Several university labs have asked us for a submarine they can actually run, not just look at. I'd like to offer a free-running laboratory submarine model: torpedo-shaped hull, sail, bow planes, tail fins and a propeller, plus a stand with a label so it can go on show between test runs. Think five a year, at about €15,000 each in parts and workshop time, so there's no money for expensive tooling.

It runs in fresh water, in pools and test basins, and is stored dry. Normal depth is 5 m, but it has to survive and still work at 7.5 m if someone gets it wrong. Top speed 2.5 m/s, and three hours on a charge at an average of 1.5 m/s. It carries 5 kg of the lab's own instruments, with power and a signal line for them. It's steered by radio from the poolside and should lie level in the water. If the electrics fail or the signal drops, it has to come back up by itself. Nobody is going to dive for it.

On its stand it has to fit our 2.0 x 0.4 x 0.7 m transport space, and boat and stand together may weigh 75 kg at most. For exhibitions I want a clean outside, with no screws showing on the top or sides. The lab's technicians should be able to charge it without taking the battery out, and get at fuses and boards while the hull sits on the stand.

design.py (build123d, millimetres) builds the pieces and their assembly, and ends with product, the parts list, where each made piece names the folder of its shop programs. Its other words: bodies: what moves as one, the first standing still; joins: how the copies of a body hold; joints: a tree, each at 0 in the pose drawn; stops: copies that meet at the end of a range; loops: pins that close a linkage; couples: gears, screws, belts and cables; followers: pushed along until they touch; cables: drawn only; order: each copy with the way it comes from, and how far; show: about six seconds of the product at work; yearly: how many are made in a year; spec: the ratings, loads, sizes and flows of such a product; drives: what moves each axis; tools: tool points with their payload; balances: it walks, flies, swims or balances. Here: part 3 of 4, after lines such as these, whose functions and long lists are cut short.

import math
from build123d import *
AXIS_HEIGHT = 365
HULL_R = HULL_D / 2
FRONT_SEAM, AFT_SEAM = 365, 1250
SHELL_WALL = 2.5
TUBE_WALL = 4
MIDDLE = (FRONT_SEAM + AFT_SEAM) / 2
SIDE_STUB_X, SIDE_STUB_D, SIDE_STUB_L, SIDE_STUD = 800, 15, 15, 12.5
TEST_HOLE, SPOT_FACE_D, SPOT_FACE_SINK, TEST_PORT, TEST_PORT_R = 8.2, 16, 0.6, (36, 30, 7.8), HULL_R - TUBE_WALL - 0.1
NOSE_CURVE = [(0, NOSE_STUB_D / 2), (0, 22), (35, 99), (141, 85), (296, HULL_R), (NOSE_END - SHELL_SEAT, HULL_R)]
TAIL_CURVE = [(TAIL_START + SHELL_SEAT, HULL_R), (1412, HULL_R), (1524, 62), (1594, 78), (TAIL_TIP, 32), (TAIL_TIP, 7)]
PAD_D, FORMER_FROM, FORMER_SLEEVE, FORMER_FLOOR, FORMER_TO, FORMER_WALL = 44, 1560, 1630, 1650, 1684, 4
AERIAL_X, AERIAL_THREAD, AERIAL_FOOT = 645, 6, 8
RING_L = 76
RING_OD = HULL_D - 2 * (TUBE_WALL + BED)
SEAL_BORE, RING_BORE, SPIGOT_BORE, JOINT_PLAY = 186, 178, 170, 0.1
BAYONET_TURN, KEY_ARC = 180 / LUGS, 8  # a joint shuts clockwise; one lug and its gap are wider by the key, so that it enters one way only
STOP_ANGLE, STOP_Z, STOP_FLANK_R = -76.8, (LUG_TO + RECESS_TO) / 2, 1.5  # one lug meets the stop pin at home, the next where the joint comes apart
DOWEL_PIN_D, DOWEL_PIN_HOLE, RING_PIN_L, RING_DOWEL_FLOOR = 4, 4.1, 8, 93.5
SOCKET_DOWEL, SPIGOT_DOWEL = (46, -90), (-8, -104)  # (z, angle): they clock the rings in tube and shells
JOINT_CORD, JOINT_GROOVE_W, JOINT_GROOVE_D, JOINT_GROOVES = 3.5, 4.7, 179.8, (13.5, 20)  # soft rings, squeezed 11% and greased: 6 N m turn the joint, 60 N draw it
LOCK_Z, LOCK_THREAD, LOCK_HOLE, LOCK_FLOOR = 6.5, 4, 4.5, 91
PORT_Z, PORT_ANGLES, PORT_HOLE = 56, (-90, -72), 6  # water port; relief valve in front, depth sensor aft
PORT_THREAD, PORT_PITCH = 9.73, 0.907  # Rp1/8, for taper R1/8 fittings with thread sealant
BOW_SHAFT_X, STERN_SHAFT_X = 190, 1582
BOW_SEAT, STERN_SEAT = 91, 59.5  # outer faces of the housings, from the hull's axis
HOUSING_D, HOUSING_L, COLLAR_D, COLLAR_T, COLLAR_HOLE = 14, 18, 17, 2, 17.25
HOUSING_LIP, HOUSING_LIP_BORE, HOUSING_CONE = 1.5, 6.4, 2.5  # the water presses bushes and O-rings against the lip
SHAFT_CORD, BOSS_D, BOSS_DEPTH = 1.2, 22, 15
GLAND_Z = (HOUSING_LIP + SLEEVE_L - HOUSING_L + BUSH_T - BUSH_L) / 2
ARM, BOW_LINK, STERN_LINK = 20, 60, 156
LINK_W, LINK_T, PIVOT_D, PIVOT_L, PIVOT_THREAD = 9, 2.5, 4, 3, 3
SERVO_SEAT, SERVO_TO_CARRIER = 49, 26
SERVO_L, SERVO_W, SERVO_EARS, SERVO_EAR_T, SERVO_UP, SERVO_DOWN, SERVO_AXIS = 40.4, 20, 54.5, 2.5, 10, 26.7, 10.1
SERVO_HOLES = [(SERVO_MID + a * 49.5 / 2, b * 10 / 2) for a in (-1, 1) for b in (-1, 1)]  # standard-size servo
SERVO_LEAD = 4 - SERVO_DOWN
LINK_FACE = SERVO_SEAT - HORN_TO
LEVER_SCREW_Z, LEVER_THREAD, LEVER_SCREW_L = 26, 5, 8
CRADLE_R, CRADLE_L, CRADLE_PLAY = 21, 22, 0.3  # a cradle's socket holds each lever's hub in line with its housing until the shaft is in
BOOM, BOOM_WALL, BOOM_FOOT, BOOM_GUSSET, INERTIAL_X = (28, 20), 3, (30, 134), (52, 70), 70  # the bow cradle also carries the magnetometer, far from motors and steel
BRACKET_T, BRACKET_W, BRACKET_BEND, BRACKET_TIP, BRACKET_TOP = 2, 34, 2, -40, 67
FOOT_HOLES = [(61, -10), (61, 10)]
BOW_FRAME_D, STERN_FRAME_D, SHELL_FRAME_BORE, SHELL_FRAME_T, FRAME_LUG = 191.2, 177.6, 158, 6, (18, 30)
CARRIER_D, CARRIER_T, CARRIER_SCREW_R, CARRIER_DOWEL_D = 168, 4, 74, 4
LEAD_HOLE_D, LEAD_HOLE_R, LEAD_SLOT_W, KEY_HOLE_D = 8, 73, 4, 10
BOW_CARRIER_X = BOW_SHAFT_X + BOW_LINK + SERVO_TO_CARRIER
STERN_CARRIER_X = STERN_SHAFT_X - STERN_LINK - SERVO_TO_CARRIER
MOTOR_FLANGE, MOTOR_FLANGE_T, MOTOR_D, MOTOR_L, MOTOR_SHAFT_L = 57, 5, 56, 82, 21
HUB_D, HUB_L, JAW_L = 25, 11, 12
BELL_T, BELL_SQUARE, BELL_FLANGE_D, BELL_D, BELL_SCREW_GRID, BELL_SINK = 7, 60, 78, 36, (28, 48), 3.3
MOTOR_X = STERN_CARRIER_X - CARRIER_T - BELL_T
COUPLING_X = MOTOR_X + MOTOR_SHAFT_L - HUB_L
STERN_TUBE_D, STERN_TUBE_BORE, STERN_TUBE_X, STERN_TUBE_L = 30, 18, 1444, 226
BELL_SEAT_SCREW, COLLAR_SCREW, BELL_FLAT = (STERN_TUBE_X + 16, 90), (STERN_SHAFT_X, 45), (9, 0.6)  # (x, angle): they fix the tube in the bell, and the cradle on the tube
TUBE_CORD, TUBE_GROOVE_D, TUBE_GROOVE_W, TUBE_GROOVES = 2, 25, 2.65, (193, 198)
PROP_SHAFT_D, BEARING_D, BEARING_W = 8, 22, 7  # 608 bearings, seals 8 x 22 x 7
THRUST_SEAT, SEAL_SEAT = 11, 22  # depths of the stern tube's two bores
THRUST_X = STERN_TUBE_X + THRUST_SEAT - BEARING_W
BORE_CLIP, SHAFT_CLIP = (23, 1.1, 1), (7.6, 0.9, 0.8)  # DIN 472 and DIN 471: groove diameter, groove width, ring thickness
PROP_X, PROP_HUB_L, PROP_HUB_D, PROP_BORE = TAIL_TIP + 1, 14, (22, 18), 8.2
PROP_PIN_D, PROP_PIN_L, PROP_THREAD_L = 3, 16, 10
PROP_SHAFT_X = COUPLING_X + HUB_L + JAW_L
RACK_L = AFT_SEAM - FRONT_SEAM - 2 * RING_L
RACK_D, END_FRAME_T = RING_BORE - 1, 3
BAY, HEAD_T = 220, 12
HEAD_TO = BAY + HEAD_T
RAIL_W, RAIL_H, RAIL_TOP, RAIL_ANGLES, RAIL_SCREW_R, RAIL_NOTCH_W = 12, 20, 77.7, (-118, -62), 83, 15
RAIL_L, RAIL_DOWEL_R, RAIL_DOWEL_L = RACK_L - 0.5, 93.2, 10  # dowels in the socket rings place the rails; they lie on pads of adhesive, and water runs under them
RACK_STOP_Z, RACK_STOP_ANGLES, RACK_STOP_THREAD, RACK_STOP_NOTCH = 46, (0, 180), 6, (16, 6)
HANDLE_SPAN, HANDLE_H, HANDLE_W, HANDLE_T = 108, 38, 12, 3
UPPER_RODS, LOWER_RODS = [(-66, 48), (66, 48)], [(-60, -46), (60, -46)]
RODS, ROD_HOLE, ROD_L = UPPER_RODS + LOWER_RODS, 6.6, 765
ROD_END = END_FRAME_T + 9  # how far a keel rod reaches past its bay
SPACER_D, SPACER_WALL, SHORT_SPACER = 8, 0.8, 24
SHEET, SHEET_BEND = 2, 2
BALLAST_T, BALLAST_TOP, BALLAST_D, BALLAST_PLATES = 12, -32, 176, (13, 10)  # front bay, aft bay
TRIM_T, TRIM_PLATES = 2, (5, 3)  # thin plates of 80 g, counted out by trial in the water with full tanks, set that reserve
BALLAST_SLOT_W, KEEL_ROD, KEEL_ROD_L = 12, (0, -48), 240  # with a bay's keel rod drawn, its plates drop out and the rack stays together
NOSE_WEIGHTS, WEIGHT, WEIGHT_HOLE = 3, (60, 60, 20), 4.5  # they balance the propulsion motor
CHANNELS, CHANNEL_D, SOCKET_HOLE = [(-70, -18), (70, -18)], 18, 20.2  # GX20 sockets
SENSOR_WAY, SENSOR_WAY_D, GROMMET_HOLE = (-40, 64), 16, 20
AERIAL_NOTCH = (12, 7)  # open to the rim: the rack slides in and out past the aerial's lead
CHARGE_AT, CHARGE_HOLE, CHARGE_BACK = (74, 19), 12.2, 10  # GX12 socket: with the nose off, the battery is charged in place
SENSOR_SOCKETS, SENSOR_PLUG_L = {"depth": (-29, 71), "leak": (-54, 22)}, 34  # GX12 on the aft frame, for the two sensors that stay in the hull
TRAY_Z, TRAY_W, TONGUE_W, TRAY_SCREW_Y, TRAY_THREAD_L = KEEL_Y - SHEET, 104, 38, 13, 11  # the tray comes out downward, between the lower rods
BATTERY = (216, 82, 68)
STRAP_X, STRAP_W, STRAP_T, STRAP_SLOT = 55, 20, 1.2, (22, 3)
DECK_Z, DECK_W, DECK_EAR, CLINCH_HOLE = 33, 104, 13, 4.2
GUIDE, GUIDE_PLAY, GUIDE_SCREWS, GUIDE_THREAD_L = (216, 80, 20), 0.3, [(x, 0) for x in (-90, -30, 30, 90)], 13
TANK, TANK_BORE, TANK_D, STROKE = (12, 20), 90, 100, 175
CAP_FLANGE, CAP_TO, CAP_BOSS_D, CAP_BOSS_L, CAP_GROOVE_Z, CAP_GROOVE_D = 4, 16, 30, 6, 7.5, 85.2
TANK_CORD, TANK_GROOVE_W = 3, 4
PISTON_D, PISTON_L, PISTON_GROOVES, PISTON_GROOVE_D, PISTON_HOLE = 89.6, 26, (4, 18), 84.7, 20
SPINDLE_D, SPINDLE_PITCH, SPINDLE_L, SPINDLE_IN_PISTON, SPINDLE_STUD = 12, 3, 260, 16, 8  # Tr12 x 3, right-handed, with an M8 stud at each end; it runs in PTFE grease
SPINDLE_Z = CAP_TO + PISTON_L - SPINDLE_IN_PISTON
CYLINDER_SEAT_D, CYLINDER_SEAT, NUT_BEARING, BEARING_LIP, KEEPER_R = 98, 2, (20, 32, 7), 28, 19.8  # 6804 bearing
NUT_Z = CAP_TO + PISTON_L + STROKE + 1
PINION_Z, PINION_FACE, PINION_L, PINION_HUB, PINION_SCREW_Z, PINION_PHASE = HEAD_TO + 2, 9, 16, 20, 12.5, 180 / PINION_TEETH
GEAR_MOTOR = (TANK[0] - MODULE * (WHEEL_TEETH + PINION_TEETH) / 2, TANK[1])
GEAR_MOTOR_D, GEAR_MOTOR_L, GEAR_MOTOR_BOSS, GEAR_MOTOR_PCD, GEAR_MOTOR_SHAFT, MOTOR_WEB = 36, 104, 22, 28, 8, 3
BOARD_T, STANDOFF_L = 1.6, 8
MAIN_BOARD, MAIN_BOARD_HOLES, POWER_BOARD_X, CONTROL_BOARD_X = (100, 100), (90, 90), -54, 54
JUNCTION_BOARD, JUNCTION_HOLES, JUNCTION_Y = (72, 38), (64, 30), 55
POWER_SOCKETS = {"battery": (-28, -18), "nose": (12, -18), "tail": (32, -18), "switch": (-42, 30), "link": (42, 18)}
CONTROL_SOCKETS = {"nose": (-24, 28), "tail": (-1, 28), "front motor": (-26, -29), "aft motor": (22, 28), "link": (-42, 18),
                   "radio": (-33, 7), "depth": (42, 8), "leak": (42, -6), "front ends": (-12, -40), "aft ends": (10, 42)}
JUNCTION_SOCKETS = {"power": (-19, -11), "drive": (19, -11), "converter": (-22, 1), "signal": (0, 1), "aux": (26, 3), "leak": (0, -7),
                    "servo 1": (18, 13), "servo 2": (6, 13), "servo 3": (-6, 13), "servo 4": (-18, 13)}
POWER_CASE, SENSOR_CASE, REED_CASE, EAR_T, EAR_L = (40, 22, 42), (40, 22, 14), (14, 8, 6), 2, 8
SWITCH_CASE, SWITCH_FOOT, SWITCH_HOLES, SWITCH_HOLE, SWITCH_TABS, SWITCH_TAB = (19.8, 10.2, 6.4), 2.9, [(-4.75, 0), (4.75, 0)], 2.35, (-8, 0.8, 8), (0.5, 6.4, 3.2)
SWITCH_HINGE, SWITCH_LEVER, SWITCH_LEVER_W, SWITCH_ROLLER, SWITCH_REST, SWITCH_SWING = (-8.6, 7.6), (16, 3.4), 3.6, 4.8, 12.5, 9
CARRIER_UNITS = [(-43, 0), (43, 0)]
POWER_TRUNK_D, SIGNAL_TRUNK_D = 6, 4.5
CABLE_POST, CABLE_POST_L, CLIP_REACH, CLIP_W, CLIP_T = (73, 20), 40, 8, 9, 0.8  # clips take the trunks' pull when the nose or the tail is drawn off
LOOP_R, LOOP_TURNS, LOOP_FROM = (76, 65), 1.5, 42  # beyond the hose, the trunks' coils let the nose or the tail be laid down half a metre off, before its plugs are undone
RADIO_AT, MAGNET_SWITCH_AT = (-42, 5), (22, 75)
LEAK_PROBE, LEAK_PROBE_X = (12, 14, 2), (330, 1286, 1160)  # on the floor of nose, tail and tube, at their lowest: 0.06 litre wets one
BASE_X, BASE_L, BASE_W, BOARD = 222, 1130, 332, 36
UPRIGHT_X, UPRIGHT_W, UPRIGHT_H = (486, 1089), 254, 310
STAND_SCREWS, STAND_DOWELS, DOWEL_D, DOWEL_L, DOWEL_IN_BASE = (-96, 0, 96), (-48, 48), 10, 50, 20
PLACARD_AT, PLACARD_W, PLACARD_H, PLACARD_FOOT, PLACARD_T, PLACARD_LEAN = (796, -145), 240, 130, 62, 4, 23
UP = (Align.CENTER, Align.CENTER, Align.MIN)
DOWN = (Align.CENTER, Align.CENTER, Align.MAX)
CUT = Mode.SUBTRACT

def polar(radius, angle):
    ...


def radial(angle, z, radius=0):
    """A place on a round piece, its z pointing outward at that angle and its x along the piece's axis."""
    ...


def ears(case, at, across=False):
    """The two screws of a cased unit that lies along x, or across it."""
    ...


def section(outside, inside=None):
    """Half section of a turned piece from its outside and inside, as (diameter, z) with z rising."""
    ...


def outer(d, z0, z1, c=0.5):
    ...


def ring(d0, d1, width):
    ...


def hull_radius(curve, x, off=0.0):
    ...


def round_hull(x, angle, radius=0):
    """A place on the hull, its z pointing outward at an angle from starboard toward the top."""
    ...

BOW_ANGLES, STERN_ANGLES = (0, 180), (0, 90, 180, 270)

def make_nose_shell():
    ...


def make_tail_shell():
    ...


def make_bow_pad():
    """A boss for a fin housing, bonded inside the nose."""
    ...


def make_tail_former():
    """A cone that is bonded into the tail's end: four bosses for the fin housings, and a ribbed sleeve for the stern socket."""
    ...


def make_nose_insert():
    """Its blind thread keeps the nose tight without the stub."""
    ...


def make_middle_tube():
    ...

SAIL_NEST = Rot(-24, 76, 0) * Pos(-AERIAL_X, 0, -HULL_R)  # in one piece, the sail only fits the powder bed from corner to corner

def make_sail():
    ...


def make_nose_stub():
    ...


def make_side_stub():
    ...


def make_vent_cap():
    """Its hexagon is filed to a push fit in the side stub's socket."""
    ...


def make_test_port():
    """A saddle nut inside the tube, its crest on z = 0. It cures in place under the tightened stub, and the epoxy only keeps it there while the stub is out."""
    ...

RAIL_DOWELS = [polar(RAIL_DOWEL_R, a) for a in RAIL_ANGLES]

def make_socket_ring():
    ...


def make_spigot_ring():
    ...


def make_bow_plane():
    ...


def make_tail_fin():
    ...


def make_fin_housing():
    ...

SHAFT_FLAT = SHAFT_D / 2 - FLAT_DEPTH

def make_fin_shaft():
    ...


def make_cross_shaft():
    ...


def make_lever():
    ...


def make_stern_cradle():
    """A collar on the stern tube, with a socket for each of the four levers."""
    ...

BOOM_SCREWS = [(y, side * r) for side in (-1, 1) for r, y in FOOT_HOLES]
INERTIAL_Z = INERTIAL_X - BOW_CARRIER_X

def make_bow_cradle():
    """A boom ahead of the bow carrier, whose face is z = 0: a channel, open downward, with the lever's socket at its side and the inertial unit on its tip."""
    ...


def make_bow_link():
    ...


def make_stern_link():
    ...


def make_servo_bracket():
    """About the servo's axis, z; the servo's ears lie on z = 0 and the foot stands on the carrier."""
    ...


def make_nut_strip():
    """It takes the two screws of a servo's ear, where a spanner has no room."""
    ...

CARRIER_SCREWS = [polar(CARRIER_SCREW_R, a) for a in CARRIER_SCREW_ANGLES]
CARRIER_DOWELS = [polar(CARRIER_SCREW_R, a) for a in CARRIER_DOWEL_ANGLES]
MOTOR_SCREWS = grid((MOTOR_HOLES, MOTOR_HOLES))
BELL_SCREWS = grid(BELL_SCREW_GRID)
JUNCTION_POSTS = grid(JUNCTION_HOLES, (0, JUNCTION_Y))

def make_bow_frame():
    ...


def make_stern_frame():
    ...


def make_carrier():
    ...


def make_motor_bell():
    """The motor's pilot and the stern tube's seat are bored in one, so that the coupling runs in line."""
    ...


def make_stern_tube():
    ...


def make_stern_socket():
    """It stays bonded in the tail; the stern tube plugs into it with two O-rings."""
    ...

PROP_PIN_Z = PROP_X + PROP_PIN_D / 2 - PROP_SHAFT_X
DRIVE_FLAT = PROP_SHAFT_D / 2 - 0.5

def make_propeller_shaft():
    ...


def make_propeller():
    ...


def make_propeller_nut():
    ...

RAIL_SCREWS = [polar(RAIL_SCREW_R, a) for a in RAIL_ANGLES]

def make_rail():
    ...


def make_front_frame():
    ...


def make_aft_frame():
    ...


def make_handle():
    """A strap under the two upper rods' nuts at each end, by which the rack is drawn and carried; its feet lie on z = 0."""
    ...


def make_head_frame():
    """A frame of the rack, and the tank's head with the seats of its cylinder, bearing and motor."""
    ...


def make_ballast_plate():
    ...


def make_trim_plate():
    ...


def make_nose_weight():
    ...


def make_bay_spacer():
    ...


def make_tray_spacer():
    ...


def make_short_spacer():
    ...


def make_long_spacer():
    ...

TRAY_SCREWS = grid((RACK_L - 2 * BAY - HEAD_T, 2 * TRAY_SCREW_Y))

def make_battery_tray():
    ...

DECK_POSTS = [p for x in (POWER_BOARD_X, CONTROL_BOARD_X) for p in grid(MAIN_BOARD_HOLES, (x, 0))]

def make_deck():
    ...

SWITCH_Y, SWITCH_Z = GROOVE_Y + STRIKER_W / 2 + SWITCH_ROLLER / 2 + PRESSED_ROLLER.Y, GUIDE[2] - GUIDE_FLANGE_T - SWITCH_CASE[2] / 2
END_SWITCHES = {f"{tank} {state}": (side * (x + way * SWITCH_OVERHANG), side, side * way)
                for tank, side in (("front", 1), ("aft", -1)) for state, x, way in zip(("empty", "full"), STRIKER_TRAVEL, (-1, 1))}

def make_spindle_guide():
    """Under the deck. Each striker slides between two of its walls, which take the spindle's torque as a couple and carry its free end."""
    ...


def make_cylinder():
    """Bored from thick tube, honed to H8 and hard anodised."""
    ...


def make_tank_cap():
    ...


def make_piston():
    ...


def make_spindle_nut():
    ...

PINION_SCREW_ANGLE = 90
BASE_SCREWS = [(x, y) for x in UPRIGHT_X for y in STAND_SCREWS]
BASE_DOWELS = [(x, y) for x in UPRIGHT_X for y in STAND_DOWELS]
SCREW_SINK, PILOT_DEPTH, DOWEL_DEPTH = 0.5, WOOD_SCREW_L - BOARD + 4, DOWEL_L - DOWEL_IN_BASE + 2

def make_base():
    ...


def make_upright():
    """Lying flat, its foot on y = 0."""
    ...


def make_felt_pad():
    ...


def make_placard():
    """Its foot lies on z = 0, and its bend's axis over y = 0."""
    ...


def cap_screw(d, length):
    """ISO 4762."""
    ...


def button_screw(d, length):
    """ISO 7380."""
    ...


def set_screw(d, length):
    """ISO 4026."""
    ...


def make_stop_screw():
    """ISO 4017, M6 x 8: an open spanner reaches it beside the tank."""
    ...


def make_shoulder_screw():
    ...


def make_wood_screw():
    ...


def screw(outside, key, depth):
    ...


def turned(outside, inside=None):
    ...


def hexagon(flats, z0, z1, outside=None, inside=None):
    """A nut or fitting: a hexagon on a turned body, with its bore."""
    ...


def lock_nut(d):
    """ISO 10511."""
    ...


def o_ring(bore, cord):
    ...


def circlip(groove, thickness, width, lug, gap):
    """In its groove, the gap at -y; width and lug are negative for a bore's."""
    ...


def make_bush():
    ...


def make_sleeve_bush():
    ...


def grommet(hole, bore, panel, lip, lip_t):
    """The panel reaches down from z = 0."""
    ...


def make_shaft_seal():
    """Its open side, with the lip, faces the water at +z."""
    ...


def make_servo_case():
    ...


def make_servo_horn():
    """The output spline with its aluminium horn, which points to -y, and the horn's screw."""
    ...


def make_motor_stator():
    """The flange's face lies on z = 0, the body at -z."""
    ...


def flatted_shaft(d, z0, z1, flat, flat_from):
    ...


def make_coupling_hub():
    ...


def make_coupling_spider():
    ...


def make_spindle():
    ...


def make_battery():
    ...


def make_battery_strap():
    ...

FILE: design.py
def make_cable_plug():
    return turned([(16.7, 1), (16.7, 13), (20, 13), (20, 6), (23.5, 6), (23.5, 17), (21, 17), (21, 34), (14, 40), (14, 46)])


BARB_D, BARB_L, HOSE_D, HOSE_BORE, WATERWAY, ELBOW_AXIS = 7, 17, 10, 6, 4, 11
FITTING_STAND_OFF = 1.5  # taper threads seal before the body seats
HOSE_GRIP, HOSE_BEND, HOSE_CLIP_AT = 15.5, 40, 5


def make_hose_barb():
    return hexagon(11, 0, 5, [(PORT_THREAD - 1, -8), (PORT_THREAD, -7.5), (PORT_THREAD, 0), (BARB_D, 0), (BARB_D, 3 + BARB_L), (HOSE_BORE - 0.4, 5 + BARB_L)],
                   [(WATERWAY, -8), (WATERWAY, 5 + BARB_L)])


def make_hose_elbow():
    """The thread points to -z, the barbs to +x."""
    with BuildPart() as elbow:
        Box(11, 11, ELBOW_AXIS + 5.5, align=UP)
        chamfer(elbow.edges().filter_by(Axis.Z), 1.1)
        revolve(section([(PORT_THREAD - 1, -8), (PORT_THREAD, -7.5), (PORT_THREAD, 0)]), Axis.Z)
        with Locations(radial(0, ELBOW_AXIS)):
            add(turned([(BARB_D, 0), (BARB_D, 3.5 + BARB_L), (HOSE_BORE - 0.4, 5.5 + BARB_L)]))
            Cylinder(WATERWAY / 2, 30, align=UP, mode=CUT)
        with Locations((0, 0, ELBOW_AXIS + WATERWAY / 2 + 0.5)):
            Cylinder(WATERWAY / 2 + 0.25, 30, align=DOWN, mode=CUT)
    return elbow.part


# the hose's two ends, and how far its loop reaches, in a joint ring's frame
HOSE_TOP = Vector(*TANK, RING_L - CAP_BOSS_L - FITTING_STAND_OFF - 5 - BARB_L + HOSE_GRIP)
HOSE_FOOT = Vector(0, FITTING_STAND_OFF + ELBOW_AXIS - RING_BORE / 2, PORT_Z - 5.5 - BARB_L + HOSE_GRIP)
HOSE_LOOP_Z = -9


def make_hose():
    """A loop toward the ring's mouth, where both barbs point: each end is pushed straight on, in view. When the rack is drawn, only the hull's end comes off."""
    with BuildPart() as hose:
        with BuildLine():
            FilletPolyline(HOSE_FOOT, *[(end.X, end.Y, HOSE_LOOP_Z) for end in (HOSE_FOOT, HOSE_TOP)], HOSE_TOP, radius=HOSE_BEND)
        with BuildSketch(Plane.XY.offset(HOSE_FOOT.Z).shift_origin(HOSE_FOOT)):
            Circle(HOSE_D / 2)
            Circle(HOSE_BORE / 2, mode=CUT)
        sweep()
    return hose.part


DEPTH_SENSOR_L = 24


def make_depth_sensor():
    return hexagon(12, 0, 5, [(PORT_THREAD - 1, -8), (PORT_THREAD, -7.5), (PORT_THREAD, 0), (11, 0), (11, DEPTH_SENSOR_L - 4), (6, DEPTH_SENSOR_L)], [(3, -8), (3, -2)])


def make_relief_valve():
    """A cartridge that is made up in its port like the other fittings. The water holds it shut; gas from the battery lifts it."""
    return screw([(PORT_THREAD - 1, -8), (PORT_THREAD, -7.5), (PORT_THREAD, 0)], 5, 3)


def make_aerial():
    return hexagon(10, 0, 4, [(AERIAL_THREAD, -AERIAL_FOOT), (AERIAL_THREAD, 0), (8, 0), (8, 25), (5, 30), (4, 110)])


# ================================================================ places
HULL = Pos(0, 0, AXIS_HEIGHT)
FLIP = Rot(180, 0, 0)


def station(x, way=1):
    """A frame on the hull's axis: its z points aft (way 1) or forward (way -1), its y up."""
    return HULL * Location(Plane((x, 0, 0), x_dir=(0, way, 0), z_dir=(way, 0, 0)))


def point(place, *at):
    return list((place * Pos(*at)).position) if at else list(place.position)


def heading(place, *way):
    return list((place * Pos(*(way or (0, 0, 1)))).position - place.position)


RINGS = [station(FRONT_SEAM), station(AFT_SEAM, -1)]
BAYS = [place * Pos(0, 0, RING_L) for place in RINGS]
TANKS = [place * Pos(*TANK) for place in BAYS]
PINIONS = [place * Pos(*GEAR_MOTOR) * Rot(0, 0, PINION_PHASE) for place in BAYS]
END_FACES = [place * Pos(0, 0, -END_FRAME_T) for place in BAYS]
CARRIERS = [station(BOW_CARRIER_X), station(STERN_CARRIER_X, -1)]
CARRIER_FACES = [place * Pos(0, 0, CARRIER_T) for place in CARRIERS]
CENTRE = HULL * Pos(MIDDLE, 0, 0)
DECK_TOP = CENTRE * Pos(0, 0, DECK_Z + SHEET)
BOARDS = [DECK_TOP * Pos(x, 0, STANDOFF_L) for x in (POWER_BOARD_X, CONTROL_BOARD_X)]
JUNCTIONS = [place * Pos(0, JUNCTION_Y, STANDOFF_L) for place in CARRIER_FACES]
POSTS = [*[DECK_TOP * Pos(*p) for p in DECK_POSTS], *[place * Pos(*p) for place in CARRIER_FACES for p in JUNCTION_POSTS]]
CLINCH_NUTS = [CENTRE * Pos(*p, DECK_Z) * FLIP for p in DECK_POSTS]
GUIDE_FOOT = CENTRE * Pos(0, 0, DECK_Z - GUIDE[2])
SWITCHES = [GUIDE_FOOT * Location(Plane((x, side * SWITCH_Y, SWITCH_Z), x_dir=(way, 0, 0), z_dir=(0, 0, -side * way))) for x, side, way in END_SWITCHES.values()]
SWITCH_PRESSED = [SWITCH_SWING * name.endswith("empty") for name in END_SWITCHES]  # the tanks are empty
SWITCH_LEVERS = [place * Pos(*SWITCH_HINGE) * Rot(0, 0, SWITCH_REST - pressed) for place, pressed in zip(SWITCHES, SWITCH_PRESSED)]
# the posts of the trunks' clips: two to starboard, then two to port
CABLE_POSTS = [CARRIER_FACES[k] * Pos(side * CABLE_POST[0], CABLE_POST[1]) * Rot(0, 0, 90 - 90 * side) for k, side in ((0, 1), (1, -1), (0, -1), (1, 1))]
# the five fin drives: name, carrier, angle on it, length of the link
FIN_DRIVES = [("bow planes", 0, 0, BOW_LINK), ("port stern plane", 1, 0, STERN_LINK), ("upper rudder", 1, 90, STERN_LINK),
              ("starboard stern plane", 1, 180, STERN_LINK), ("lower rudder", 1, 270, STERN_LINK)]
SHAFTS = [CARRIERS[k] * radial(angle, -SERVO_TO_CARRIER - length) for _, k, angle, length in FIN_DRIVES]
BRACKETS = [place * Pos(drive[3], 0, SERVO_SEAT) for place, drive in zip(SHAFTS, FIN_DRIVES)]
SERVOS = [place * FLIP for place in BRACKETS]
FEET = [CARRIERS[k] * Rot(0, 0, angle) * Pos(*p) for _, k, angle, _ in FIN_DRIVES for p in FOOT_HOLES]
BOW_PLANES = [SHAFTS[0], SHAFTS[0] * FLIP]
HOUSINGS = [*[place * Pos(0, 0, BOW_SEAT) for place in BOW_PLANES], *[place * Pos(0, 0, STERN_SEAT) for place in SHAFTS[1:]]]
MOTOR = station(MOTOR_X)
TUBE_SCREWS = [station(x) * radial(angle, 0, r) for (x, angle), r in ((BELL_SEAT_SCREW, BELL_D / 2 - BELL_FLAT[1]), (COLLAR_SCREW, CRADLE_R + 1))]
LEAD_GROMMETS = [CARRIER_FACES[k] * Pos(*polar(LEAD_HOLE_R, angle)) for k, angle in [*[drive[1:3] for drive in FIN_DRIVES], (0, 180)]]
HUBS = [station(COUPLING_X), station(COUPLING_X + 2 * HUB_L + JAW_L) * FLIP * Rot(0, 0, 90)]
PROP_SHAFT = station(PROP_SHAFT_X) * Rot(0, 0, -90)
PROP_BEARINGS = [station(THRUST_X), station(STERN_TUBE_X + STERN_TUBE_L - SEAL_SEAT)]
SOCKETS = [END_FACES[k] * Pos(*CHANNELS[side], END_FRAME_T) * FLIP for k, side in ((0, 0), (1, 1), (0, 1), (1, 0))]  # power to port, signals to starboard
CHARGE_SOCKET = BAYS[0] * Pos(*CHARGE_AT) * FLIP
DEPTH_SOCKET, PROBE_SOCKET = (BAYS[1] * Pos(*at) * FLIP for at in SENSOR_SOCKETS.values())
HANDLES = [place * Pos(0, UPPER_RODS[0][1]) * FLIP for place in END_FACES]
ROD_NUTS = [place * Pos(*p, -HANDLE_T * (p in UPPER_RODS)) * FLIP for place in END_FACES for p in RODS]

KEEL_NUTS = [place * Pos(*KEEL_ROD) * seat for place, thick, thin in zip(BAYS, BALLAST_PLATES, TRIM_PLATES)
             for seat in (Pos(0, 0, -END_FRAME_T) * FLIP, Pos(0, 0, thick * BALLAST_T + thin * TRIM_T))]
RACK_STOPS = [RINGS[0] * radial(a, RACK_STOP_Z, RING_BORE / 2 - 0.15) * FLIP for a in RACK_STOP_ANGLES]
STOP_PINS = [place * radial(STOP_ANGLE, STOP_Z, RING_OD / 2 - RING_PIN_L) for place in RINGS]
RING_DOWELS = [place * radial(angle, z, HULL_R - 0.1 - RING_PIN_L) for z, angle in (SOCKET_DOWEL, SPIGOT_DOWEL) for place in RINGS]
ELBOWS = [place * radial(PORT_ANGLES[0], PORT_Z, RING_BORE / 2 - FITTING_STAND_OFF) * Rot(0, 180, 0) for place in RINGS]
RELIEF_VALVE, DEPTH_SENSOR = (place * radial(PORT_ANGLES[1], PORT_Z, RING_BORE / 2 - FITTING_STAND_OFF) * FLIP for place in RINGS)
ACROSS = Rot(0, 0, 90)
MAGNET_SWITCH = END_FACES[0] * Pos(*MAGNET_SWITCH_AT) * FLIP
RADIO = END_FACES[0] * Pos(*RADIO_AT) * FLIP * ACROSS
CONVERTERS = [place * Pos(*CARRIER_UNITS[0]) * ACROSS for place in CARRIER_FACES]
SPEED_CONTROLLER = CARRIER_FACES[1] * Pos(*CARRIER_UNITS[1]) * ACROSS
INERTIAL_UNIT = CARRIERS[0] * radial(90, INERTIAL_Z, BOOM[1] / 2)
# the bow cradle's screws, each with the thickness that it clamps
CRADLE_SCREWS = [*[(CARRIER_FACES[0] * Pos(*p), CARRIER_T + BOOM_WALL) for p in BOOM_SCREWS], *[(INERTIAL_UNIT * Pos(*p, EAR_T), EAR_T + BOOM_WALL) for p in ears(SENSOR_CASE, (0, 0))]]
BILGES = [*[hull_radius(curve, x + way * LEAK_PROBE[0] / 2, -SHELL_WALL) for curve, x, way in zip((NOSE_CURVE, TAIL_CURVE), LEAK_PROBE_X, (-1, 1))], HULL_R - TUBE_WALL]
PROBE_R = [math.sqrt(r**2 - (LEAK_PROBE[1] / 2)**2) - 0.05 for r in BILGES]
LEAK_PROBES = [HULL * Pos(x, 0, -r) for x, r in zip(LEAK_PROBE_X, PROBE_R)]
UNITS = [(MAGNET_SWITCH, REED_CASE), (RADIO, SENSOR_CASE), *[(place, POWER_CASE) for place in (*CONVERTERS, SPEED_CONTROLLER)]]
SIDE_PORT = HULL * round_hull(SIDE_STUB_X, 180, HULL_R - SPOT_FACE_SINK)
BALLAST = [place * Pos(0, 0, n * BALLAST_T) for place, count in zip(BAYS, BALLAST_PLATES) for n in range(count)]
TRIM = [place * Pos(0, 0, thick * BALLAST_T + n * TRIM_T) for place, thick, thin in zip(BAYS, BALLAST_PLATES, TRIM_PLATES) for n in range(thin)]


# ================================================================ names, threads and steps of assembly
def named(name, *numbers):
    return [f"{name}-{n}" for n in numbers]


def batch(name, size, k=0):
    """The k-th lot of so many copies."""
    return named(name, *range(k * size + 1, (k + 1) * size + 1))


def made(name, material, finish, **more):
    return {name: {"folder": name.lower().replace(" ", "_"), "material": material, "finish": finish, **more}}


def unit(name, material, finish, grams, *threads, **more):
    return {"bought": name, "material": material, "finish": finish, "grams": grams, **({"threads": list(threads)} if threads else {}), **more}


def thread(male, d, pitch, start, end, at=(0, 0)):
    """Along z between two heights, or between two points."""
    ends = [list(p) if isinstance(p, (tuple, list)) else [*at, p] for p in (start, end)]
    return {"male": male, "d": d, "pitch": pitch, "from": ends[0], "to": ends[1]}


def put(copies, way=None, travel=0, **more):
    step = {"put": [copies] if isinstance(copies, str) else copies, **more}
    return {**step, "from": [round(v, 4) for v in way], "travel": travel} if way else step


def group(name, *steps):
    return {"group": name, "steps": list(steps)}


def against(way):
    return [-v for v in way]


AFT, FORE, STARBOARD, PORT, ABOVE, BELOW = [1, 0, 0], [-1, 0, 0], [0, 1, 0], [0, -1, 0], [0, 0, 1], [0, 0, -1]
INWARD, OUTWARD = (AFT, FORE), (FORE, AFT)  # toward the middle of the hull and away from it, at the front and aft


def housing_steps(k):
    out, rings = heading(HOUSINGS[k]), batch("Shaft O-ring", 2, k)
    return group(f"fin housing {k + 1}", put(f"Fin housing-{k + 1}"), put(f"Sleeve bush-{k + 1}", out, 20), put(rings[0], out, 14), put(rings[1], out, 12), put(f"Bush-{k + 1}", out, 10))


def drive_steps(k):
    """A servo on its bracket, with its link and lever."""
    below, n = heading(SERVOS[k]), k + 1
    link, screws = f"Stern link-{k}" if k else "Bow link-1", batch("Link screw", 2, k)
    return group(FIN_DRIVES[k][0], put(f"Servo bracket-{n}"), put([f"Servo-{n}", f"Servo horn-{n}"], below, 35), put(batch("Nut strip", 2, k), against(below), 30),
                 put(batch("Servo screw", 4, k), below, 20), put(link, below, 10), put(screws[1], below, 12), put(f"Lever-{n}", against(below), 20), put(screws[0], below, 12))


def unit_steps(copy, screws, way):
    return [put(copy, way, 50), put(named("Unit screw", *screws), way, 50)]


def carrier_steps(k):
    """The carrier with the cradle of its levers and with its drives; its frame goes on after them, so that a spanner reaches the brackets' nuts."""
    drives, front, back = [n for n, drive in enumerate(FIN_DRIVES) if drive[1] == k], INWARD[k], OUTWARD[k]
    steps = [put(f"Carrier-{k + 1}")]
    if k == 0:
        steps += [put("Bow cradle-1", back, 15), put(batch("Cradle screw", 4), front, 15), put(batch("Cradle nut", 4), back, 8), put("Inertial unit-1", ABOVE, 15),
                  put(named("Cradle screw", 5, 6), ABOVE, 15), put(named("Cradle nut", 5, 6), BELOW, 20), put("Lead grommet-6", front, 8), *unit_steps("Servo converter-1", (5, 6), front)]
    else:
        steps += [put("Motor bell-1", front, 85), put(batch("Bell screw", 4), front, 15), put("@stern tube", back, 65), put("Tube screw-1", heading(TUBE_SCREWS[0]), 15)]
    for n in drives:
        steps += [put("@" + FIN_DRIVES[n][0], path=[[round(5 * v, 4) for v in heading(SHAFTS[n])], [30 * v for v in back]]), put(batch("Bracket screw", 2, n), front, 15),
                  put(batch("Bracket nut", 2, n), back, 8), put(f"Lead grommet-{n + 1}", front, 8)]
    steps += [put(f"@shell frame {k + 1}", back, 330), put(batch("Carrier screw", 4, k), front, 15),
              put(batch("Standoff", 4, 2 + k), front, 15), put(f"Junction board-{k + 1}", front, 15), put(batch("Board screw", 4, 2 + k), front, 12),
              put(named("Cable post", k + 1, k + 3), front, 15), put([f"Power clip-{k + 1}", f"Signal clip-{k + 1}"], front, 15), put(named("Clip screw", k + 1, k + 3), front, 15)]
    return group(("bow carrier", "stern carrier")[k], *steps)


def end_steps(k):
    """What the nose and the tail have alike: carrier, fin housings, shafts, fins and spigot ring."""
    n, front, sides = k + 1, INWARD[k], (range(2), range(2, 6))[k]
    housings = [put(f"@fin housing {h + 1}", heading(HOUSINGS[h]), 30) for h in sides]
    if k == 0:  # the cross shaft goes through both housings while their epoxy is wet, and they cure in line on it
        steps = [put("@bow carrier", front, 400), *housings, put("Cross shaft-1", STARBOARD, 270), put("Lever screw-1", front, 220),
                 *[put(f"Bow plane-{h + 1}", heading(HOUSINGS[h]), 55) for h in sides]]
    else:  # the stern socket cures on the stern tube
        steps = [*housings, put("@stern carrier", front, 500), *[put(f"@tail fin {h - 1}", heading(HOUSINGS[h]), 60) for h in sides], put(named("Lever screw", 2, 3, 4, 5), front, 380),
                 *unit_steps("Servo converter-2", (7, 8), front), *unit_steps("Speed controller-1", (9, 10), front)]
    return [*steps, put(f"Leak probe-{n}", ABOVE, 10), put(f"Spigot ring-{n}", front, 35), put(f"Ring dowel-{k + 3}", heading(RING_DOWELS[k + 2]), 12),
            put(f"Joint O-ring-{2 * k + 1}", front, 30), put(f"Joint O-ring-{2 * k + 2}", front, 25)]


def tank_steps(k):
    n, inward, outward, rings = k + 1, INWARD[k], OUTWARD[k], batch("Tank O-ring", 3, k)
    return [group(f"piston {n}", put(f"Piston-{n}"), put(rings[1], outward, 10), put(rings[2], inward, 10), put(f"Spindle-{n}", inward, 20)),
            group(f"tank cap {n}", put(f"Tank cap-{n}"), put(rings[0], inward, 12)),
            group(f"tank {n}", put(f"Head frame-{n}"), put([f"Nut bearing inner-{n}", f"Nut bearing outer-{n}"], outward, 15), put(batch("Keeper screw", 3, k), outward, 15),
                  put(f"Spindle nut-{n}", outward, 40), put([f"Gear motor-{n}", f"Gear motor shaft-{n}"], outward, 30), put(batch("Gear motor screw", 4, k), inward, 20),
                  put(f"Pinion-{n}", inward, 20), put(f"Pinion screw-{n}", heading(PINIONS[k] * radial(PINION_SCREW_ANGLE, 0)), 15),
                  put(f"Gear wheel-{n}", inward, 30), put(f"Wheel screw-{n}", ABOVE, 15), put(f"Gear guard-{n}", inward, 30), put(batch("Guard screw", 3, k), inward, 15),
                  put(f"@piston {n}", outward, 25 * SPINDLE_PITCH, lead=SPINDLE_PITCH, at=point(TANKS[k])), put(f"Striker-{n}", inward, 25),
                  put(f"Striker screw-{n}", BELOW, 10), put(f"Cylinder-{n}", outward, 225), put(f"@tank cap {n}", outward, 20))]


def end_frame_steps(k):
    inward, outward = INWARD[k], OUTWARD[k]
    units = ([put("Frame grommet-1", outward, 8), *unit_steps("Magnet switch-1", (1, 2), outward), *unit_steps("Radio-1", (3, 4), outward),
              put("Charge socket-1", inward, 15), put("Charge socket nut-1", outward, 12)],
             [put(["Depth socket-1", "Probe socket-1"], inward, 15), put(batch("Sensor socket nut", 2), outward, 12)])[k]
    return group(("front frame", "aft frame")[k], put(("Front frame-1", "Aft frame-1")[k]), put([f"Power socket-{k + 1}", f"Signal socket-{k + 1}"], inward, 20),
                 put(named("Socket nut", k + 1, k + 3), outward, 15), *units)


def ballast_steps(k):
    """A bay's plates go into the finished rack from below; the keel rod runs through them into its nut, and draws them against the end frame."""
    plates = [f"{name}-{sum(counts[:k]) + n + 1}" for name, counts in (("Ballast plate", BALLAST_PLATES), ("Trim plate", TRIM_PLATES)) for n in range(counts[k])]
    return [*[put(copy, BELOW, 60) for copy in plates], put(f"Keel nut-{2 * k + 2}", BELOW, 50),
            put(f"Keel rod-{k + 1}", OUTWARD[k], KEEL_ROD_L), put(f"Keel nut-{2 * k + 1}", OUTWARD[k], 15)]


def socket_ring_steps(k):
    return group(f"socket ring {k + 1}", put(f"Socket ring-{k + 1}"), put(f"Stop pin-{k + 1}", heading(STOP_PINS[k]), 12), put(batch("Rail dowel", 2, k), INWARD[k], 12))


def bayonet_step(name, k):
    return put("@" + name, OUTWARD[k], 120, turn={"at": point(HULL), "axis": OUTWARD[k], "angle": BAYONET_TURN})


# ================================================================ cables
def cable(d, colour, *corners):
    """A cable inside the hull, from corner to corner with bends of over three diameters."""
    points = [Vector(*p) for p in corners]
    ways = [(b - a).normalized() for a, b in zip(points, points[1:])]
    stations = [(points[0], ways[0])]
    for at, before, after in zip(points[1:], ways, ways[1:]):
        cut = 3.2 * d * math.tan(math.radians(before.get_angle(after)) / 2)
        stations += [(at - before * cut, before), (at + after * cut, after)]
    stations.append((points[-1], ways[-1]))
    stations = [s for s, following in zip(stations, stations[1:]) if (following[0] - s[0]).length > 1] + stations[-1:]
    return {"d": d, "finish": colour + " rubber", "through": [["hull", [round(v, 2) for v in at], [round(v, 4) for v in way]] for at, way in stations]}


def via(place, *corners):
    return [point(place, *p) for p in corners]


PLUG_H, WAIST_Y = 6, DECK_W / 2 + 5  # where a lead enters its socket; where leads pass the deck
MAIN_PLUG_Z, JUNCTION_PLUG_Z = DECK_Z + SHEET + STANDOFF_L + BOARD_T + PLUG_H, CARRIER_T + STANDOFF_L + BOARD_T + PLUG_H
ON_POWER = {name: (POWER_BOARD_X + x, y) for name, (x, y) in POWER_SOCKETS.items()}
ON_CONTROL = {name: (CONTROL_BOARD_X + x, y) for name, (x, y) in CONTROL_SOCKETS.items()}


def rise(socket, top):
    """Straight up from a socket on the deck's boards."""
    return via(CENTRE, (*socket, MAIN_PLUG_Z), (*socket, top))


def overboard(socket, top, foot, y=WAIST_Y):
    """From a socket over the board's edge, and down through the deck's waist."""
    x, side = socket[0], math.copysign(y, socket[1])
    return [*rise(socket, top), *via(CENTRE, (x, side, top), (x, side, foot))]


def trunk(k, d, colour, socket, top, side):
    """From a board along a channel to the socket in an end frame; side is -1 to port."""
    x, y = CHANNELS[1][0] * side * (1, -1)[k], CHANNELS[1][1]
    return cable(d, colour, *overboard(socket, top, y - 3), *via(BAYS[k], (x, y - 3, HEAD_TO + SHORT_SPACER), (x, y - 3, BAY / 2), (x, y, 40), (x, y, 13.5)))


def tank_motor_lead(k):
    (x, y), back = (CHANNELS[0][0], CHANNELS[0][1] + 5), HEAD_TO - MOTOR_WEB - GEAR_MOTOR_L - 4.5
    socket = ON_CONTROL[("front motor", "aft motor")[k]]
    return cable(4, "grey", *overboard(socket, 66, y),
                 *via(BAYS[k], (x, y, RACK_L / 2 + (1, -1)[k] * socket[0] - 30), (x, y, back - 15), (*GEAR_MOTOR, back - 15), (*GEAR_MOTOR, back)))


def switch_lead(name):
    """Two cores, to a switch's common and normally closed terminals; a tank's two leads share one plug."""
    (x, side, _), (u, v) = END_SWITCHES[name], ON_CONTROL[name.split()[0] + " ends"]
    way, z, tabs = math.copysign(1, x - u), DECK_Z - GUIDE[2] + SWITCH_Z, SWITCH_Y + SWITCH_FOOT + SWITCH_TAB[1] + 1
    u, x = u + 2.5 * way, x + SWITCH_TABS[-1] * way
    return cable(2.5, "white", *rise((u, v), 62), *via(CENTRE, (u, side * WAIST_Y, 62), (u, side * WAIST_Y, DECK_Z), (u, side * DECK_W / 2, z), (x, side * tabs, z)))


def sensor_lead(k, d, colour, socket, offset, *corners, over=0):
    """From a board through the frames' upper holes to something in a joint ring, in whose frame the corners are; it passes the power leads higher by over."""
    way = (SENSOR_WAY[0] + offset[0], SENSOR_WAY[1] + offset[1])
    last = abs(socket[0] - (-1, 1)[k] * (RACK_L / 2 + RING_L))
    turn_off = [] if corners[0][:2] == way else [(*way, corners[0][2])]
    bridge = [(way[0], way[1] + over, RING_L + HEAD_TO + 40), (*way, RING_L + HEAD_TO + 10)] if over else []
    return cable(d, colour, *rise(socket, way[1] + over), *via(RINGS[k], (way[0], way[1] + over, last - 14), *bridge, *turn_off, *corners))


def end_cables(k):
    """Inside the nose or the tail, in the carrier's frame; the two trunks lie in coils, one inside the other."""
    plug, s = (SOCKETS[k] * Pos(0, 0, 46)).position.X, (-1, 1)[k]
    plug, (x, y) = abs(plug - CARRIERS[k].position.X), CHANNELS[1]
    drop = lambda name, top, dx=0: [(JUNCTION_SOCKETS[name][0] + dx, JUNCTION_Y + JUNCTION_SOCKETS[name][1], z) for z in (top, JUNCTION_PLUG_Z)]
    flat = lambda z, *corners: [(*p, z) for p in corners]
    lead = lambda d, colour, *corners: cable(d, colour, *via(CARRIERS[k], *corners))
    unit_x, unit_end, probe = CARRIER_UNITS[1][0], POWER_CASE[0] / 2, abs(LEAK_PROBE_X[k] - CARRIERS[k].position.X)

    def coiled(d, colour, side, radius, name):
        """From the plug on one side round the coil to the clip on the other, and on to a socket."""
        clip_x, top, start = -side * (CABLE_POST[0] - CLIP_REACH), CARRIER_T + CABLE_POST_L + 2 * CLIP_T + d / 2, plug - LOOP_FROM
        angles = range(60, round(360 * LOOP_TURNS) - 30, 30)
        coil = [(side * u, -v, start + (top + 4 - start) * a / angles[-1]) for a in angles for u, v in [polar(radius, a)]]
        return lead(d, colour, (side * x, y, plug), (side * x, y, start), *coil, *flat(top, (clip_x, -10), (clip_x, JUNCTION_Y + JUNCTION_SOCKETS[name][1])), *drop(name, top))

    leads = [coiled(POWER_TRUNK_D, "black", s, LOOP_R[0], "power"), coiled(SIGNAL_TRUNK_D, "grey", -s, LOOP_R[1], "signal"),
             lead(4, "black", *flat(33, (-unit_x, unit_end), (-unit_x, 40)), *drop("converter", 33)),
             lead(1.6, "white", (0, LEAK_PROBE[2] - PROBE_R[k], probe), (0, -86, probe), *flat(25, (0, -86), (-60, -40), (-60, 50)), *drop("leak", 25))]
    turns = {0: [(60, 45)], 90: [], 180: [(-60, 50)], 270: [(62, -40), (66, 36), (20, 76)]}
    for n, (_, _, angle, _) in enumerate(drive for drive in FIN_DRIVES if drive[1] == k):
        at, top = polar(SERVO_SEAT - SERVO_LEAD, angle), 28 + 2 * n
        round_board = [(*at, 8.5), (0, 81, 8.5), (0, 81, top)] if angle == 90 else flat(top, at, *turns[angle])
        leads.append(lead(1.3, "orange", (*at, SERVO_AXIS - SERVO_TO_CARRIER), *round_board, *drop(("servo 1", "servo 2", "servo 4", "servo 3")[n], top)))
    if k == 0:
        on_boom = BOOM[1] / 2 + 8
        return [*leads, lead(2.5, "grey", (-7, on_boom, INERTIAL_Z + SENSOR_CASE[0] / 2), (-7, on_boom, -60), (-LEAD_HOLE_R, 0, -20),
                             *flat(39, (-LEAD_HOLE_R, 0), (-60, 12), (-60, 64)), *drop("aux", 39))]
    motor_back, drive_y = CARRIER_T + BELL_T + MOTOR_L, drop("drive", 0)[0][1]
    return [*leads, lead(2.5, "grey", *flat(40, (unit_x + 7, unit_end), (unit_x + 7, 58)), *drop("aux", 40)),
            *[lead(2.5, colour, *flat(top, (unit_x - 3, unit_end), (unit_x - 3, drive_y)), *drop("drive", top, dx)) for colour, top, dx in (("red", 36, -2), ("black", 29, 2))],
            lead(5, "black", *flat(30, (unit_x - 5, -unit_end), (unit_x - 5, -38)), *flat(motor_back + 20, (unit_x - 5, -38), (0, -15)), (0, -15, motor_back))]


FRAME_FACE = RING_L - END_FRAME_T
PLUG_END = RING_L - 1 - SENSOR_PLUG_L
# the pigtails of the two sensors that stay in the hull, from their plugs, in the aft ring's frame
DEPTH_LEAD = [(*SENSOR_SOCKETS["depth"], PLUG_END), (*SENSOR_SOCKETS["depth"], 30), (38, 66, 30), (38, -20, 30), (38, -20, PORT_Z),
              *[(*polar(RING_BORE / 2 - FITTING_STAND_OFF - DEPTH_SENSOR_L - r, PORT_ANGLES[1]), PORT_Z) for r in (14, 0)]]
PROBE_LEAD = [(*SENSOR_SOCKETS["leak"], PLUG_END), (*SENSOR_SOCKETS["leak"], 33), (-25, -70, 33), (-25, -70, 67), (-4, -83, 67),
              (-4, -83, AFT_SEAM - LEAK_PROBE_X[2]), (-4, LEAK_PROBE[2] - PROBE_R[2], AFT_SEAM - LEAK_PROBE_X[2])]
RADIO_TOP = (RADIO_AT[0], RADIO_AT[1] + 10)
BATTERY_LEADS = [(colour, (ON_POWER["battery"][0] + dx, ON_POWER["battery"][1])) for colour, dx in (("black", -3.6), ("red", 3.6))]
AERIAL_WAY = (0, (RACK_D - AERIAL_NOTCH[1]) / 2)
CHARGE_WAY = (CHANNELS[1][0], CHANNELS[1][1] + 5)


if __name__ == "__main__":
    def copies(piece, places):
        return [place * piece for place in places]

    def dowel(d, length):
        return turned(outer(d, 0, length, d / 10))

    assembly = Compound(children=[
        make_base(),  # Base-1
        *copies(make_upright(), [Pos(x - BOARD / 2, 0, BOARD) * Location(Plane.YZ) for x in UPRIGHT_X]),  # Upright
        *copies(turned(outer(DOWEL_D, 0, DOWEL_L, 1.5)), [Pos(x, y, BOARD - DOWEL_IN_BASE) for x, y in BASE_DOWELS]),  # Wood dowel
        *copies(make_wood_screw(), [Pos(x, y, SCREW_SINK) * FLIP for x, y in BASE_SCREWS]),  # Wood screw
        *copies(make_felt_pad(), [HULL * Pos(x, 0, 0) for x in UPRIGHT_X]),  # Felt pad
        Pos(*PLACARD_AT, BOARD) * make_placard(),  # Placard-1

        HULL * make_middle_tube(),  # Middle tube-1
        HULL * make_nose_shell(),  # Nose shell-1
        HULL * make_tail_shell(),  # Tail shell-1
        HULL * make_tail_former(),  # Tail former-1
        *copies(make_bow_pad(), [HULL * Rot(a - 90, 0, 0) for a in BOW_ANGLES]),  # Bow pad
        HULL * SAIL_NEST.inverse() * make_sail(),  # Sail-1
        HULL * round_hull(AERIAL_X, 90, HULL_R) * make_aerial(),  # Aerial-1
        HULL * round_hull(AERIAL_X, 90, HULL_R - TUBE_WALL - 0.15) * FLIP * hexagon(10, 0, 3, inside=[(AERIAL_THREAD, 0), (AERIAL_THREAD, 3)]),  # Aerial nut-1
        station(0, -1) * make_nose_stub(),  # Nose stub-1
        station(0) * make_nose_insert(),  # Nose insert-1
        SIDE_PORT * Pos(0, 0, 1) * make_side_stub(),  # Side stub-1
        SIDE_PORT * Pos(0, 0, 1 + SIDE_STUB_L) * make_vent_cap(),  # Vent cap-1
        HULL * round_hull(SIDE_STUB_X, 180, TEST_PORT_R) * make_test_port(),  # Test port-1
        SIDE_PORT * ring(8.7, 14, 1),  # Bonded seal-1
        *copies(make_socket_ring(), RINGS),  # Socket ring
        *copies(make_spigot_ring(), RINGS),  # Spigot ring
        *copies(o_ring(JOINT_GROOVE_D, JOINT_CORD), [place * Pos(0, 0, z + JOINT_GROOVE_W / 2) for place in RINGS for z in JOINT_GROOVES]),  # Joint O-ring
        *copies(set_screw(LOCK_THREAD, 10), [place * radial(-90, LOCK_Z, LOCK_FLOOR + 10) for place in RINGS]),  # Locking screw
        *copies(dowel(DOWEL_PIN_D, RING_PIN_L), STOP_PINS),  # Stop pin
        *copies(dowel(DOWEL_PIN_D, RING_PIN_L), RING_DOWELS),  # Ring dowel
        *copies(dowel(DOWEL_PIN_D, RAIL_DOWEL_L), [place * Pos(*p, -RAIL_DOWEL_L / 2) for place in BAYS for p in RAIL_DOWELS]),  # Rail dowel
        RELIEF_VALVE * make_relief_valve(),  # Relief valve-1
        *copies(make_rail(), [BAYS[0] * Rot(0, 0, a) for a in RAIL_ANGLES]),  # Rail

        *copies(make_bow_plane(), BOW_PLANES),  # Bow plane
        *copies(make_tail_fin(), [place * Rot(0, 0, 180) for place in SHAFTS[1:]]),  # Tail fin
        SHAFTS[0] * make_cross_shaft(),  # Cross shaft-1
        *copies(make_fin_shaft(), SHAFTS[1:]),  # Fin shaft
        *copies(make_fin_housing(), HOUSINGS),  # Fin housing
        *copies(make_bush(), HOUSINGS),  # Bush
        *copies(make_sleeve_bush(), [place * Pos(0, 0, HOUSING_LIP - HOUSING_L) for place in HOUSINGS]),  # Sleeve bush
        *copies(o_ring(5.8, SHAFT_CORD), [place * Pos(0, 0, GLAND_Z + 0.8 * side) for place in HOUSINGS for side in (-1, 1)]),  # Shaft O-ring
        *copies(make_lever(), SHAFTS),  # Lever
        *copies(cap_screw(LEVER_THREAD, LEVER_SCREW_L), [place * radial(0, LEVER_SCREW_Z, SHAFT_FLAT + LEVER_SCREW_L) for place in SHAFTS]),  # Lever screw
        CARRIERS[0] * make_bow_cradle(),  # Bow cradle-1
        *copies(cap_screw(3, 12), [place for place, _ in CRADLE_SCREWS]),  # Cradle screw
        *copies(lock_nut(3), [place * Pos(0, 0, -grip) * FLIP for place, grip in CRADLE_SCREWS]),  # Cradle nut
        station(STERN_SHAFT_X) * make_stern_cradle(),  # Stern cradle-1
        SHAFTS[0] * Pos(0, ARM, LINK_FACE - (PIVOT_L + LINK_T) / 2) * make_bow_link(),  # Bow link-1
        *copies(make_stern_link(), [place * Pos(0, ARM, LINK_FACE - (PIVOT_L + LINK_T) / 2) for place in SHAFTS[1:]]),  # Stern link
        *copies(make_shoulder_screw(), [place * Pos(x, ARM, LINK_FACE) * FLIP for place, drive in zip(SHAFTS, FIN_DRIVES) for x in (0, drive[3])]),  # Link screw
        *copies(make_servo_case(), SERVOS),  # Servo
        *copies(make_servo_horn(), SERVOS),  # Servo horn
        *copies(make_servo_bracket(), BRACKETS),  # Servo bracket
        *copies(button_screw(4, 10), [place * Pos(*p, SERVO_EAR_T) for place in SERVOS for p in SERVO_HOLES]),  # Servo screw
        *copies(make_nut_strip(), [place * Pos(x, 0, BRACKET_T) for place in BRACKETS for x, _ in SERVO_HOLES[::2]]),  # Nut strip
        *copies(cap_screw(3, 12), [place * Pos(0, 0, CARRIER_T) for place in FEET]),  # Bracket screw
        *copies(lock_nut(3), [place * Pos(0, 0, -BRACKET_T) * FLIP for place in FEET]),  # Bracket nut
        CARRIERS[0] * Pos(0, 0, -SHELL_FRAME_T) * make_bow_frame(),  # Bow frame-1
        CARRIERS[1] * Pos(0, 0, -SHELL_FRAME_T) * make_stern_frame(),  # Stern frame-1
        *copies(make_carrier(), CARRIERS),  # Carrier
        *copies(grommet(LEAD_HOLE_D, 5, CARRIER_T, 11, 1.5), LEAD_GROMMETS),  # Lead grommet
        *copies(dowel(CARRIER_DOWEL_D, 10), [place * Pos(*p, -SHELL_FRAME_T) for place in CARRIERS for p in CARRIER_DOWELS]),  # Carrier dowel
        *copies(cap_screw(4, 10), [place * Pos(*p) for place in CARRIER_FACES for p in CARRIER_SCREWS]),  # Carrier screw

        MOTOR * make_motor_stator(),  # Propulsion motor-1
        MOTOR * flatted_shaft(PROP_SHAFT_D, -20, MOTOR_SHAFT_L, DRIVE_FLAT, 6),  # Motor shaft-1
        *copies(cap_screw(4, 16), [MOTOR * Pos(*p, -MOTOR_FLANGE_T) * FLIP for p in MOTOR_SCREWS]),  # Motor screw
        MOTOR * make_motor_bell(),  # Motor bell-1
        *copies(cap_screw(3, 8), [MOTOR * Pos(*p, BELL_SINK) * FLIP for p in BELL_SCREWS]),  # Bell screw
        *copies(make_coupling_hub(), HUBS),  # Coupling hub
        station(COUPLING_X + HUB_L + 0.1) * make_coupling_spider(),  # Coupling spider-1
        *copies(set_screw(4, 8), [place * radial(0, HUB_L / 2, DRIVE_FLAT + 8) for place in HUBS]),  # Coupling screw
        station(STERN_TUBE_X) * make_stern_tube(),  # Stern tube-1
        TUBE_SCREWS[0] * button_screw(4, 8),  # Tube screw-1
        TUBE_SCREWS[1] * button_screw(4, 12),  # Collar screw-1
        *copies(o_ring(TUBE_GROOVE_D, TUBE_CORD), [station(STERN_TUBE_X + z + TUBE_GROOVE_W / 2) for z in TUBE_GROOVES]),  # Tube O-ring
        station(FORMER_SLEEVE) * make_stern_socket(),  # Stern socket-1
        PROP_SHAFT * make_propeller_shaft(),  # Propeller shaft-1
        *copies(ring(PROP_SHAFT_D, 12.5, BEARING_W), PROP_BEARINGS),  # Shaft bearing inner
        *copies(ring(12.6, BEARING_D, BEARING_W), PROP_BEARINGS),  # Shaft bearing outer

        *copies(make_shaft_seal(), [station(STERN_TUBE_X + STERN_TUBE_L - n * BEARING_W) for n in (2, 1)]),  # Shaft seal
        *copies(circlip(SHAFT_CLIP[0], SHAFT_CLIP[2], 1.5, 3.2, 1.8), [station(THRUST_X - SHAFT_CLIP[2]), station(THRUST_X + BEARING_W)]),  # Shaft circlip
        station(THRUST_X - BORE_CLIP[2]) * circlip(BORE_CLIP[0], BORE_CLIP[2], -2.5, -4.2, 5.1),  # Bore circlip-1
        PROP_SHAFT * radial(90, PROP_PIN_Z, -PROP_PIN_L / 2) * dowel(PROP_PIN_D, PROP_PIN_L),  # Drive pin-1
        PROP_SHAFT * Pos(0, 0, PROP_X - PROP_SHAFT_X) * make_propeller(),  # Propeller-1
        station(PROP_X + PROP_HUB_L) * make_propeller_nut(),  # Propeller nut-1

        END_FACES[0] * make_front_frame(),  # Front frame-1
        END_FACES[1] * make_aft_frame(),  # Aft frame-1
        BAYS[0] * Pos(*SENSOR_WAY) * grommet(GROMMET_HOLE, 15, END_FRAME_T, 25, 2),  # Frame grommet-1
        *copies(make_handle(), HANDLES),  # Handle
        *copies(make_stop_screw(), RACK_STOPS),  # Stop screw
        *copies(make_head_frame(), [place * Pos(0, 0, BAY) for place in BAYS]),  # Head frame
        *copies(turned(outer(6, -ROD_L, 0, 0.6)), [BAYS[0] * Pos(*p, (RACK_L + ROD_L) / 2) for p in RODS]),  # Rack rod
        *copies(lock_nut(6), ROD_NUTS),  # Rod nut
        *copies(cap_screw(5, 12), [END_FACES[0] * Pos(*p) * FLIP for p in RAIL_SCREWS]),  # Rail screw
        *copies(make_bay_spacer(), [place * Pos(*p) for place in BAYS for p in RODS]),  # Bay spacer
        *copies(make_short_spacer(), [place * Pos(*p, HEAD_TO) for place in BAYS for p in UPPER_RODS]),  # Short spacer
        *copies(make_tray_spacer(), [BAYS[0] * Pos(*p, HEAD_TO + SHORT_SPACER + SHEET) for p in UPPER_RODS]),  # Tray spacer
        *copies(make_long_spacer(), [BAYS[0] * Pos(*p, HEAD_TO) for p in LOWER_RODS]),  # Long spacer
        *copies(make_ballast_plate(), BALLAST),  # Ballast plate
        *copies(make_trim_plate(), TRIM),  # Trim plate
        *copies(turned(outer(6, -KEEL_ROD_L, 0, 0.6)), [place * Pos(*KEEL_ROD, KEEL_ROD_L - ROD_END) for place in BAYS]),  # Keel rod
        *copies(lock_nut(6), KEEL_NUTS),  # Keel nut
        *copies(make_nose_weight(), [CARRIER_FACES[0] * Pos(0, 0, n * WEIGHT[2]) for n in range(NOSE_WEIGHTS)]),  # Nose weight
        *copies(cap_screw(4, 65), [CARRIER_FACES[0] * Pos(*p, NOSE_WEIGHTS * WEIGHT[2]) for p in MOTOR_SCREWS]),  # Weight screw
        CENTRE * make_battery_tray(),  # Battery tray-1
        *copies(button_screw(4, 10), [CENTRE * Pos(*p, TRAY_Z) * FLIP for p in TRAY_SCREWS]),  # Tray screw
        CENTRE * Pos(0, 0, TRAY_Z + SHEET) * make_battery(),  # Battery-1
        *copies(make_battery_strap(), [CENTRE * Pos(x, 0, TRAY_Z + (BATTERY[2] + SHEET) / 2) for x in (-STRAP_X, STRAP_X)]),  # Battery strap
        CENTRE * make_deck(),  # Deck-1
        GUIDE_FOOT * make_spindle_guide(),  # Spindle guide-1
        *copies(button_screw(3, 12), [DECK_TOP * Pos(*p) for p in GUIDE_SCREWS]),  # Guide screw
        *copies(turned([(CLINCH_HOLE, -0.9), (CLINCH_HOLE, 0), (6.3, 0), (6.3, 1.5)], [(3, -0.9), (3, 1.5)]), CLINCH_NUTS),  # Clinch nut

        *copies(make_cylinder(), [place * Pos(0, 0, CAP_FLANGE) for place in TANKS]),  # Cylinder
        *copies(make_tank_cap(), TANKS),  # Tank cap
        *copies(make_piston(), [place * Pos(0, 0, CAP_TO) for place in TANKS]),  # Piston
        *copies(o_ring(85, TANK_CORD), [place * Pos(0, 0, z + TANK_GROOVE_W / 2) for place in TANKS for z in (CAP_GROOVE_Z, *[CAP_TO + g for g in PISTON_GROOVES])]),  # Tank O-ring
        *copies(make_spindle(), [place * Pos(0, 0, SPINDLE_Z) for place in TANKS]),  # Spindle
        *copies(make_spindle_nut(), [place * Pos(0, 0, NUT_Z) for place in TANKS]),  # Spindle nut
        *copies(ring(NUT_BEARING[0], 23.8, NUT_BEARING[2]), [place * Pos(0, 0, BAY + CYLINDER_SEAT) for place in TANKS]),  # Nut bearing inner
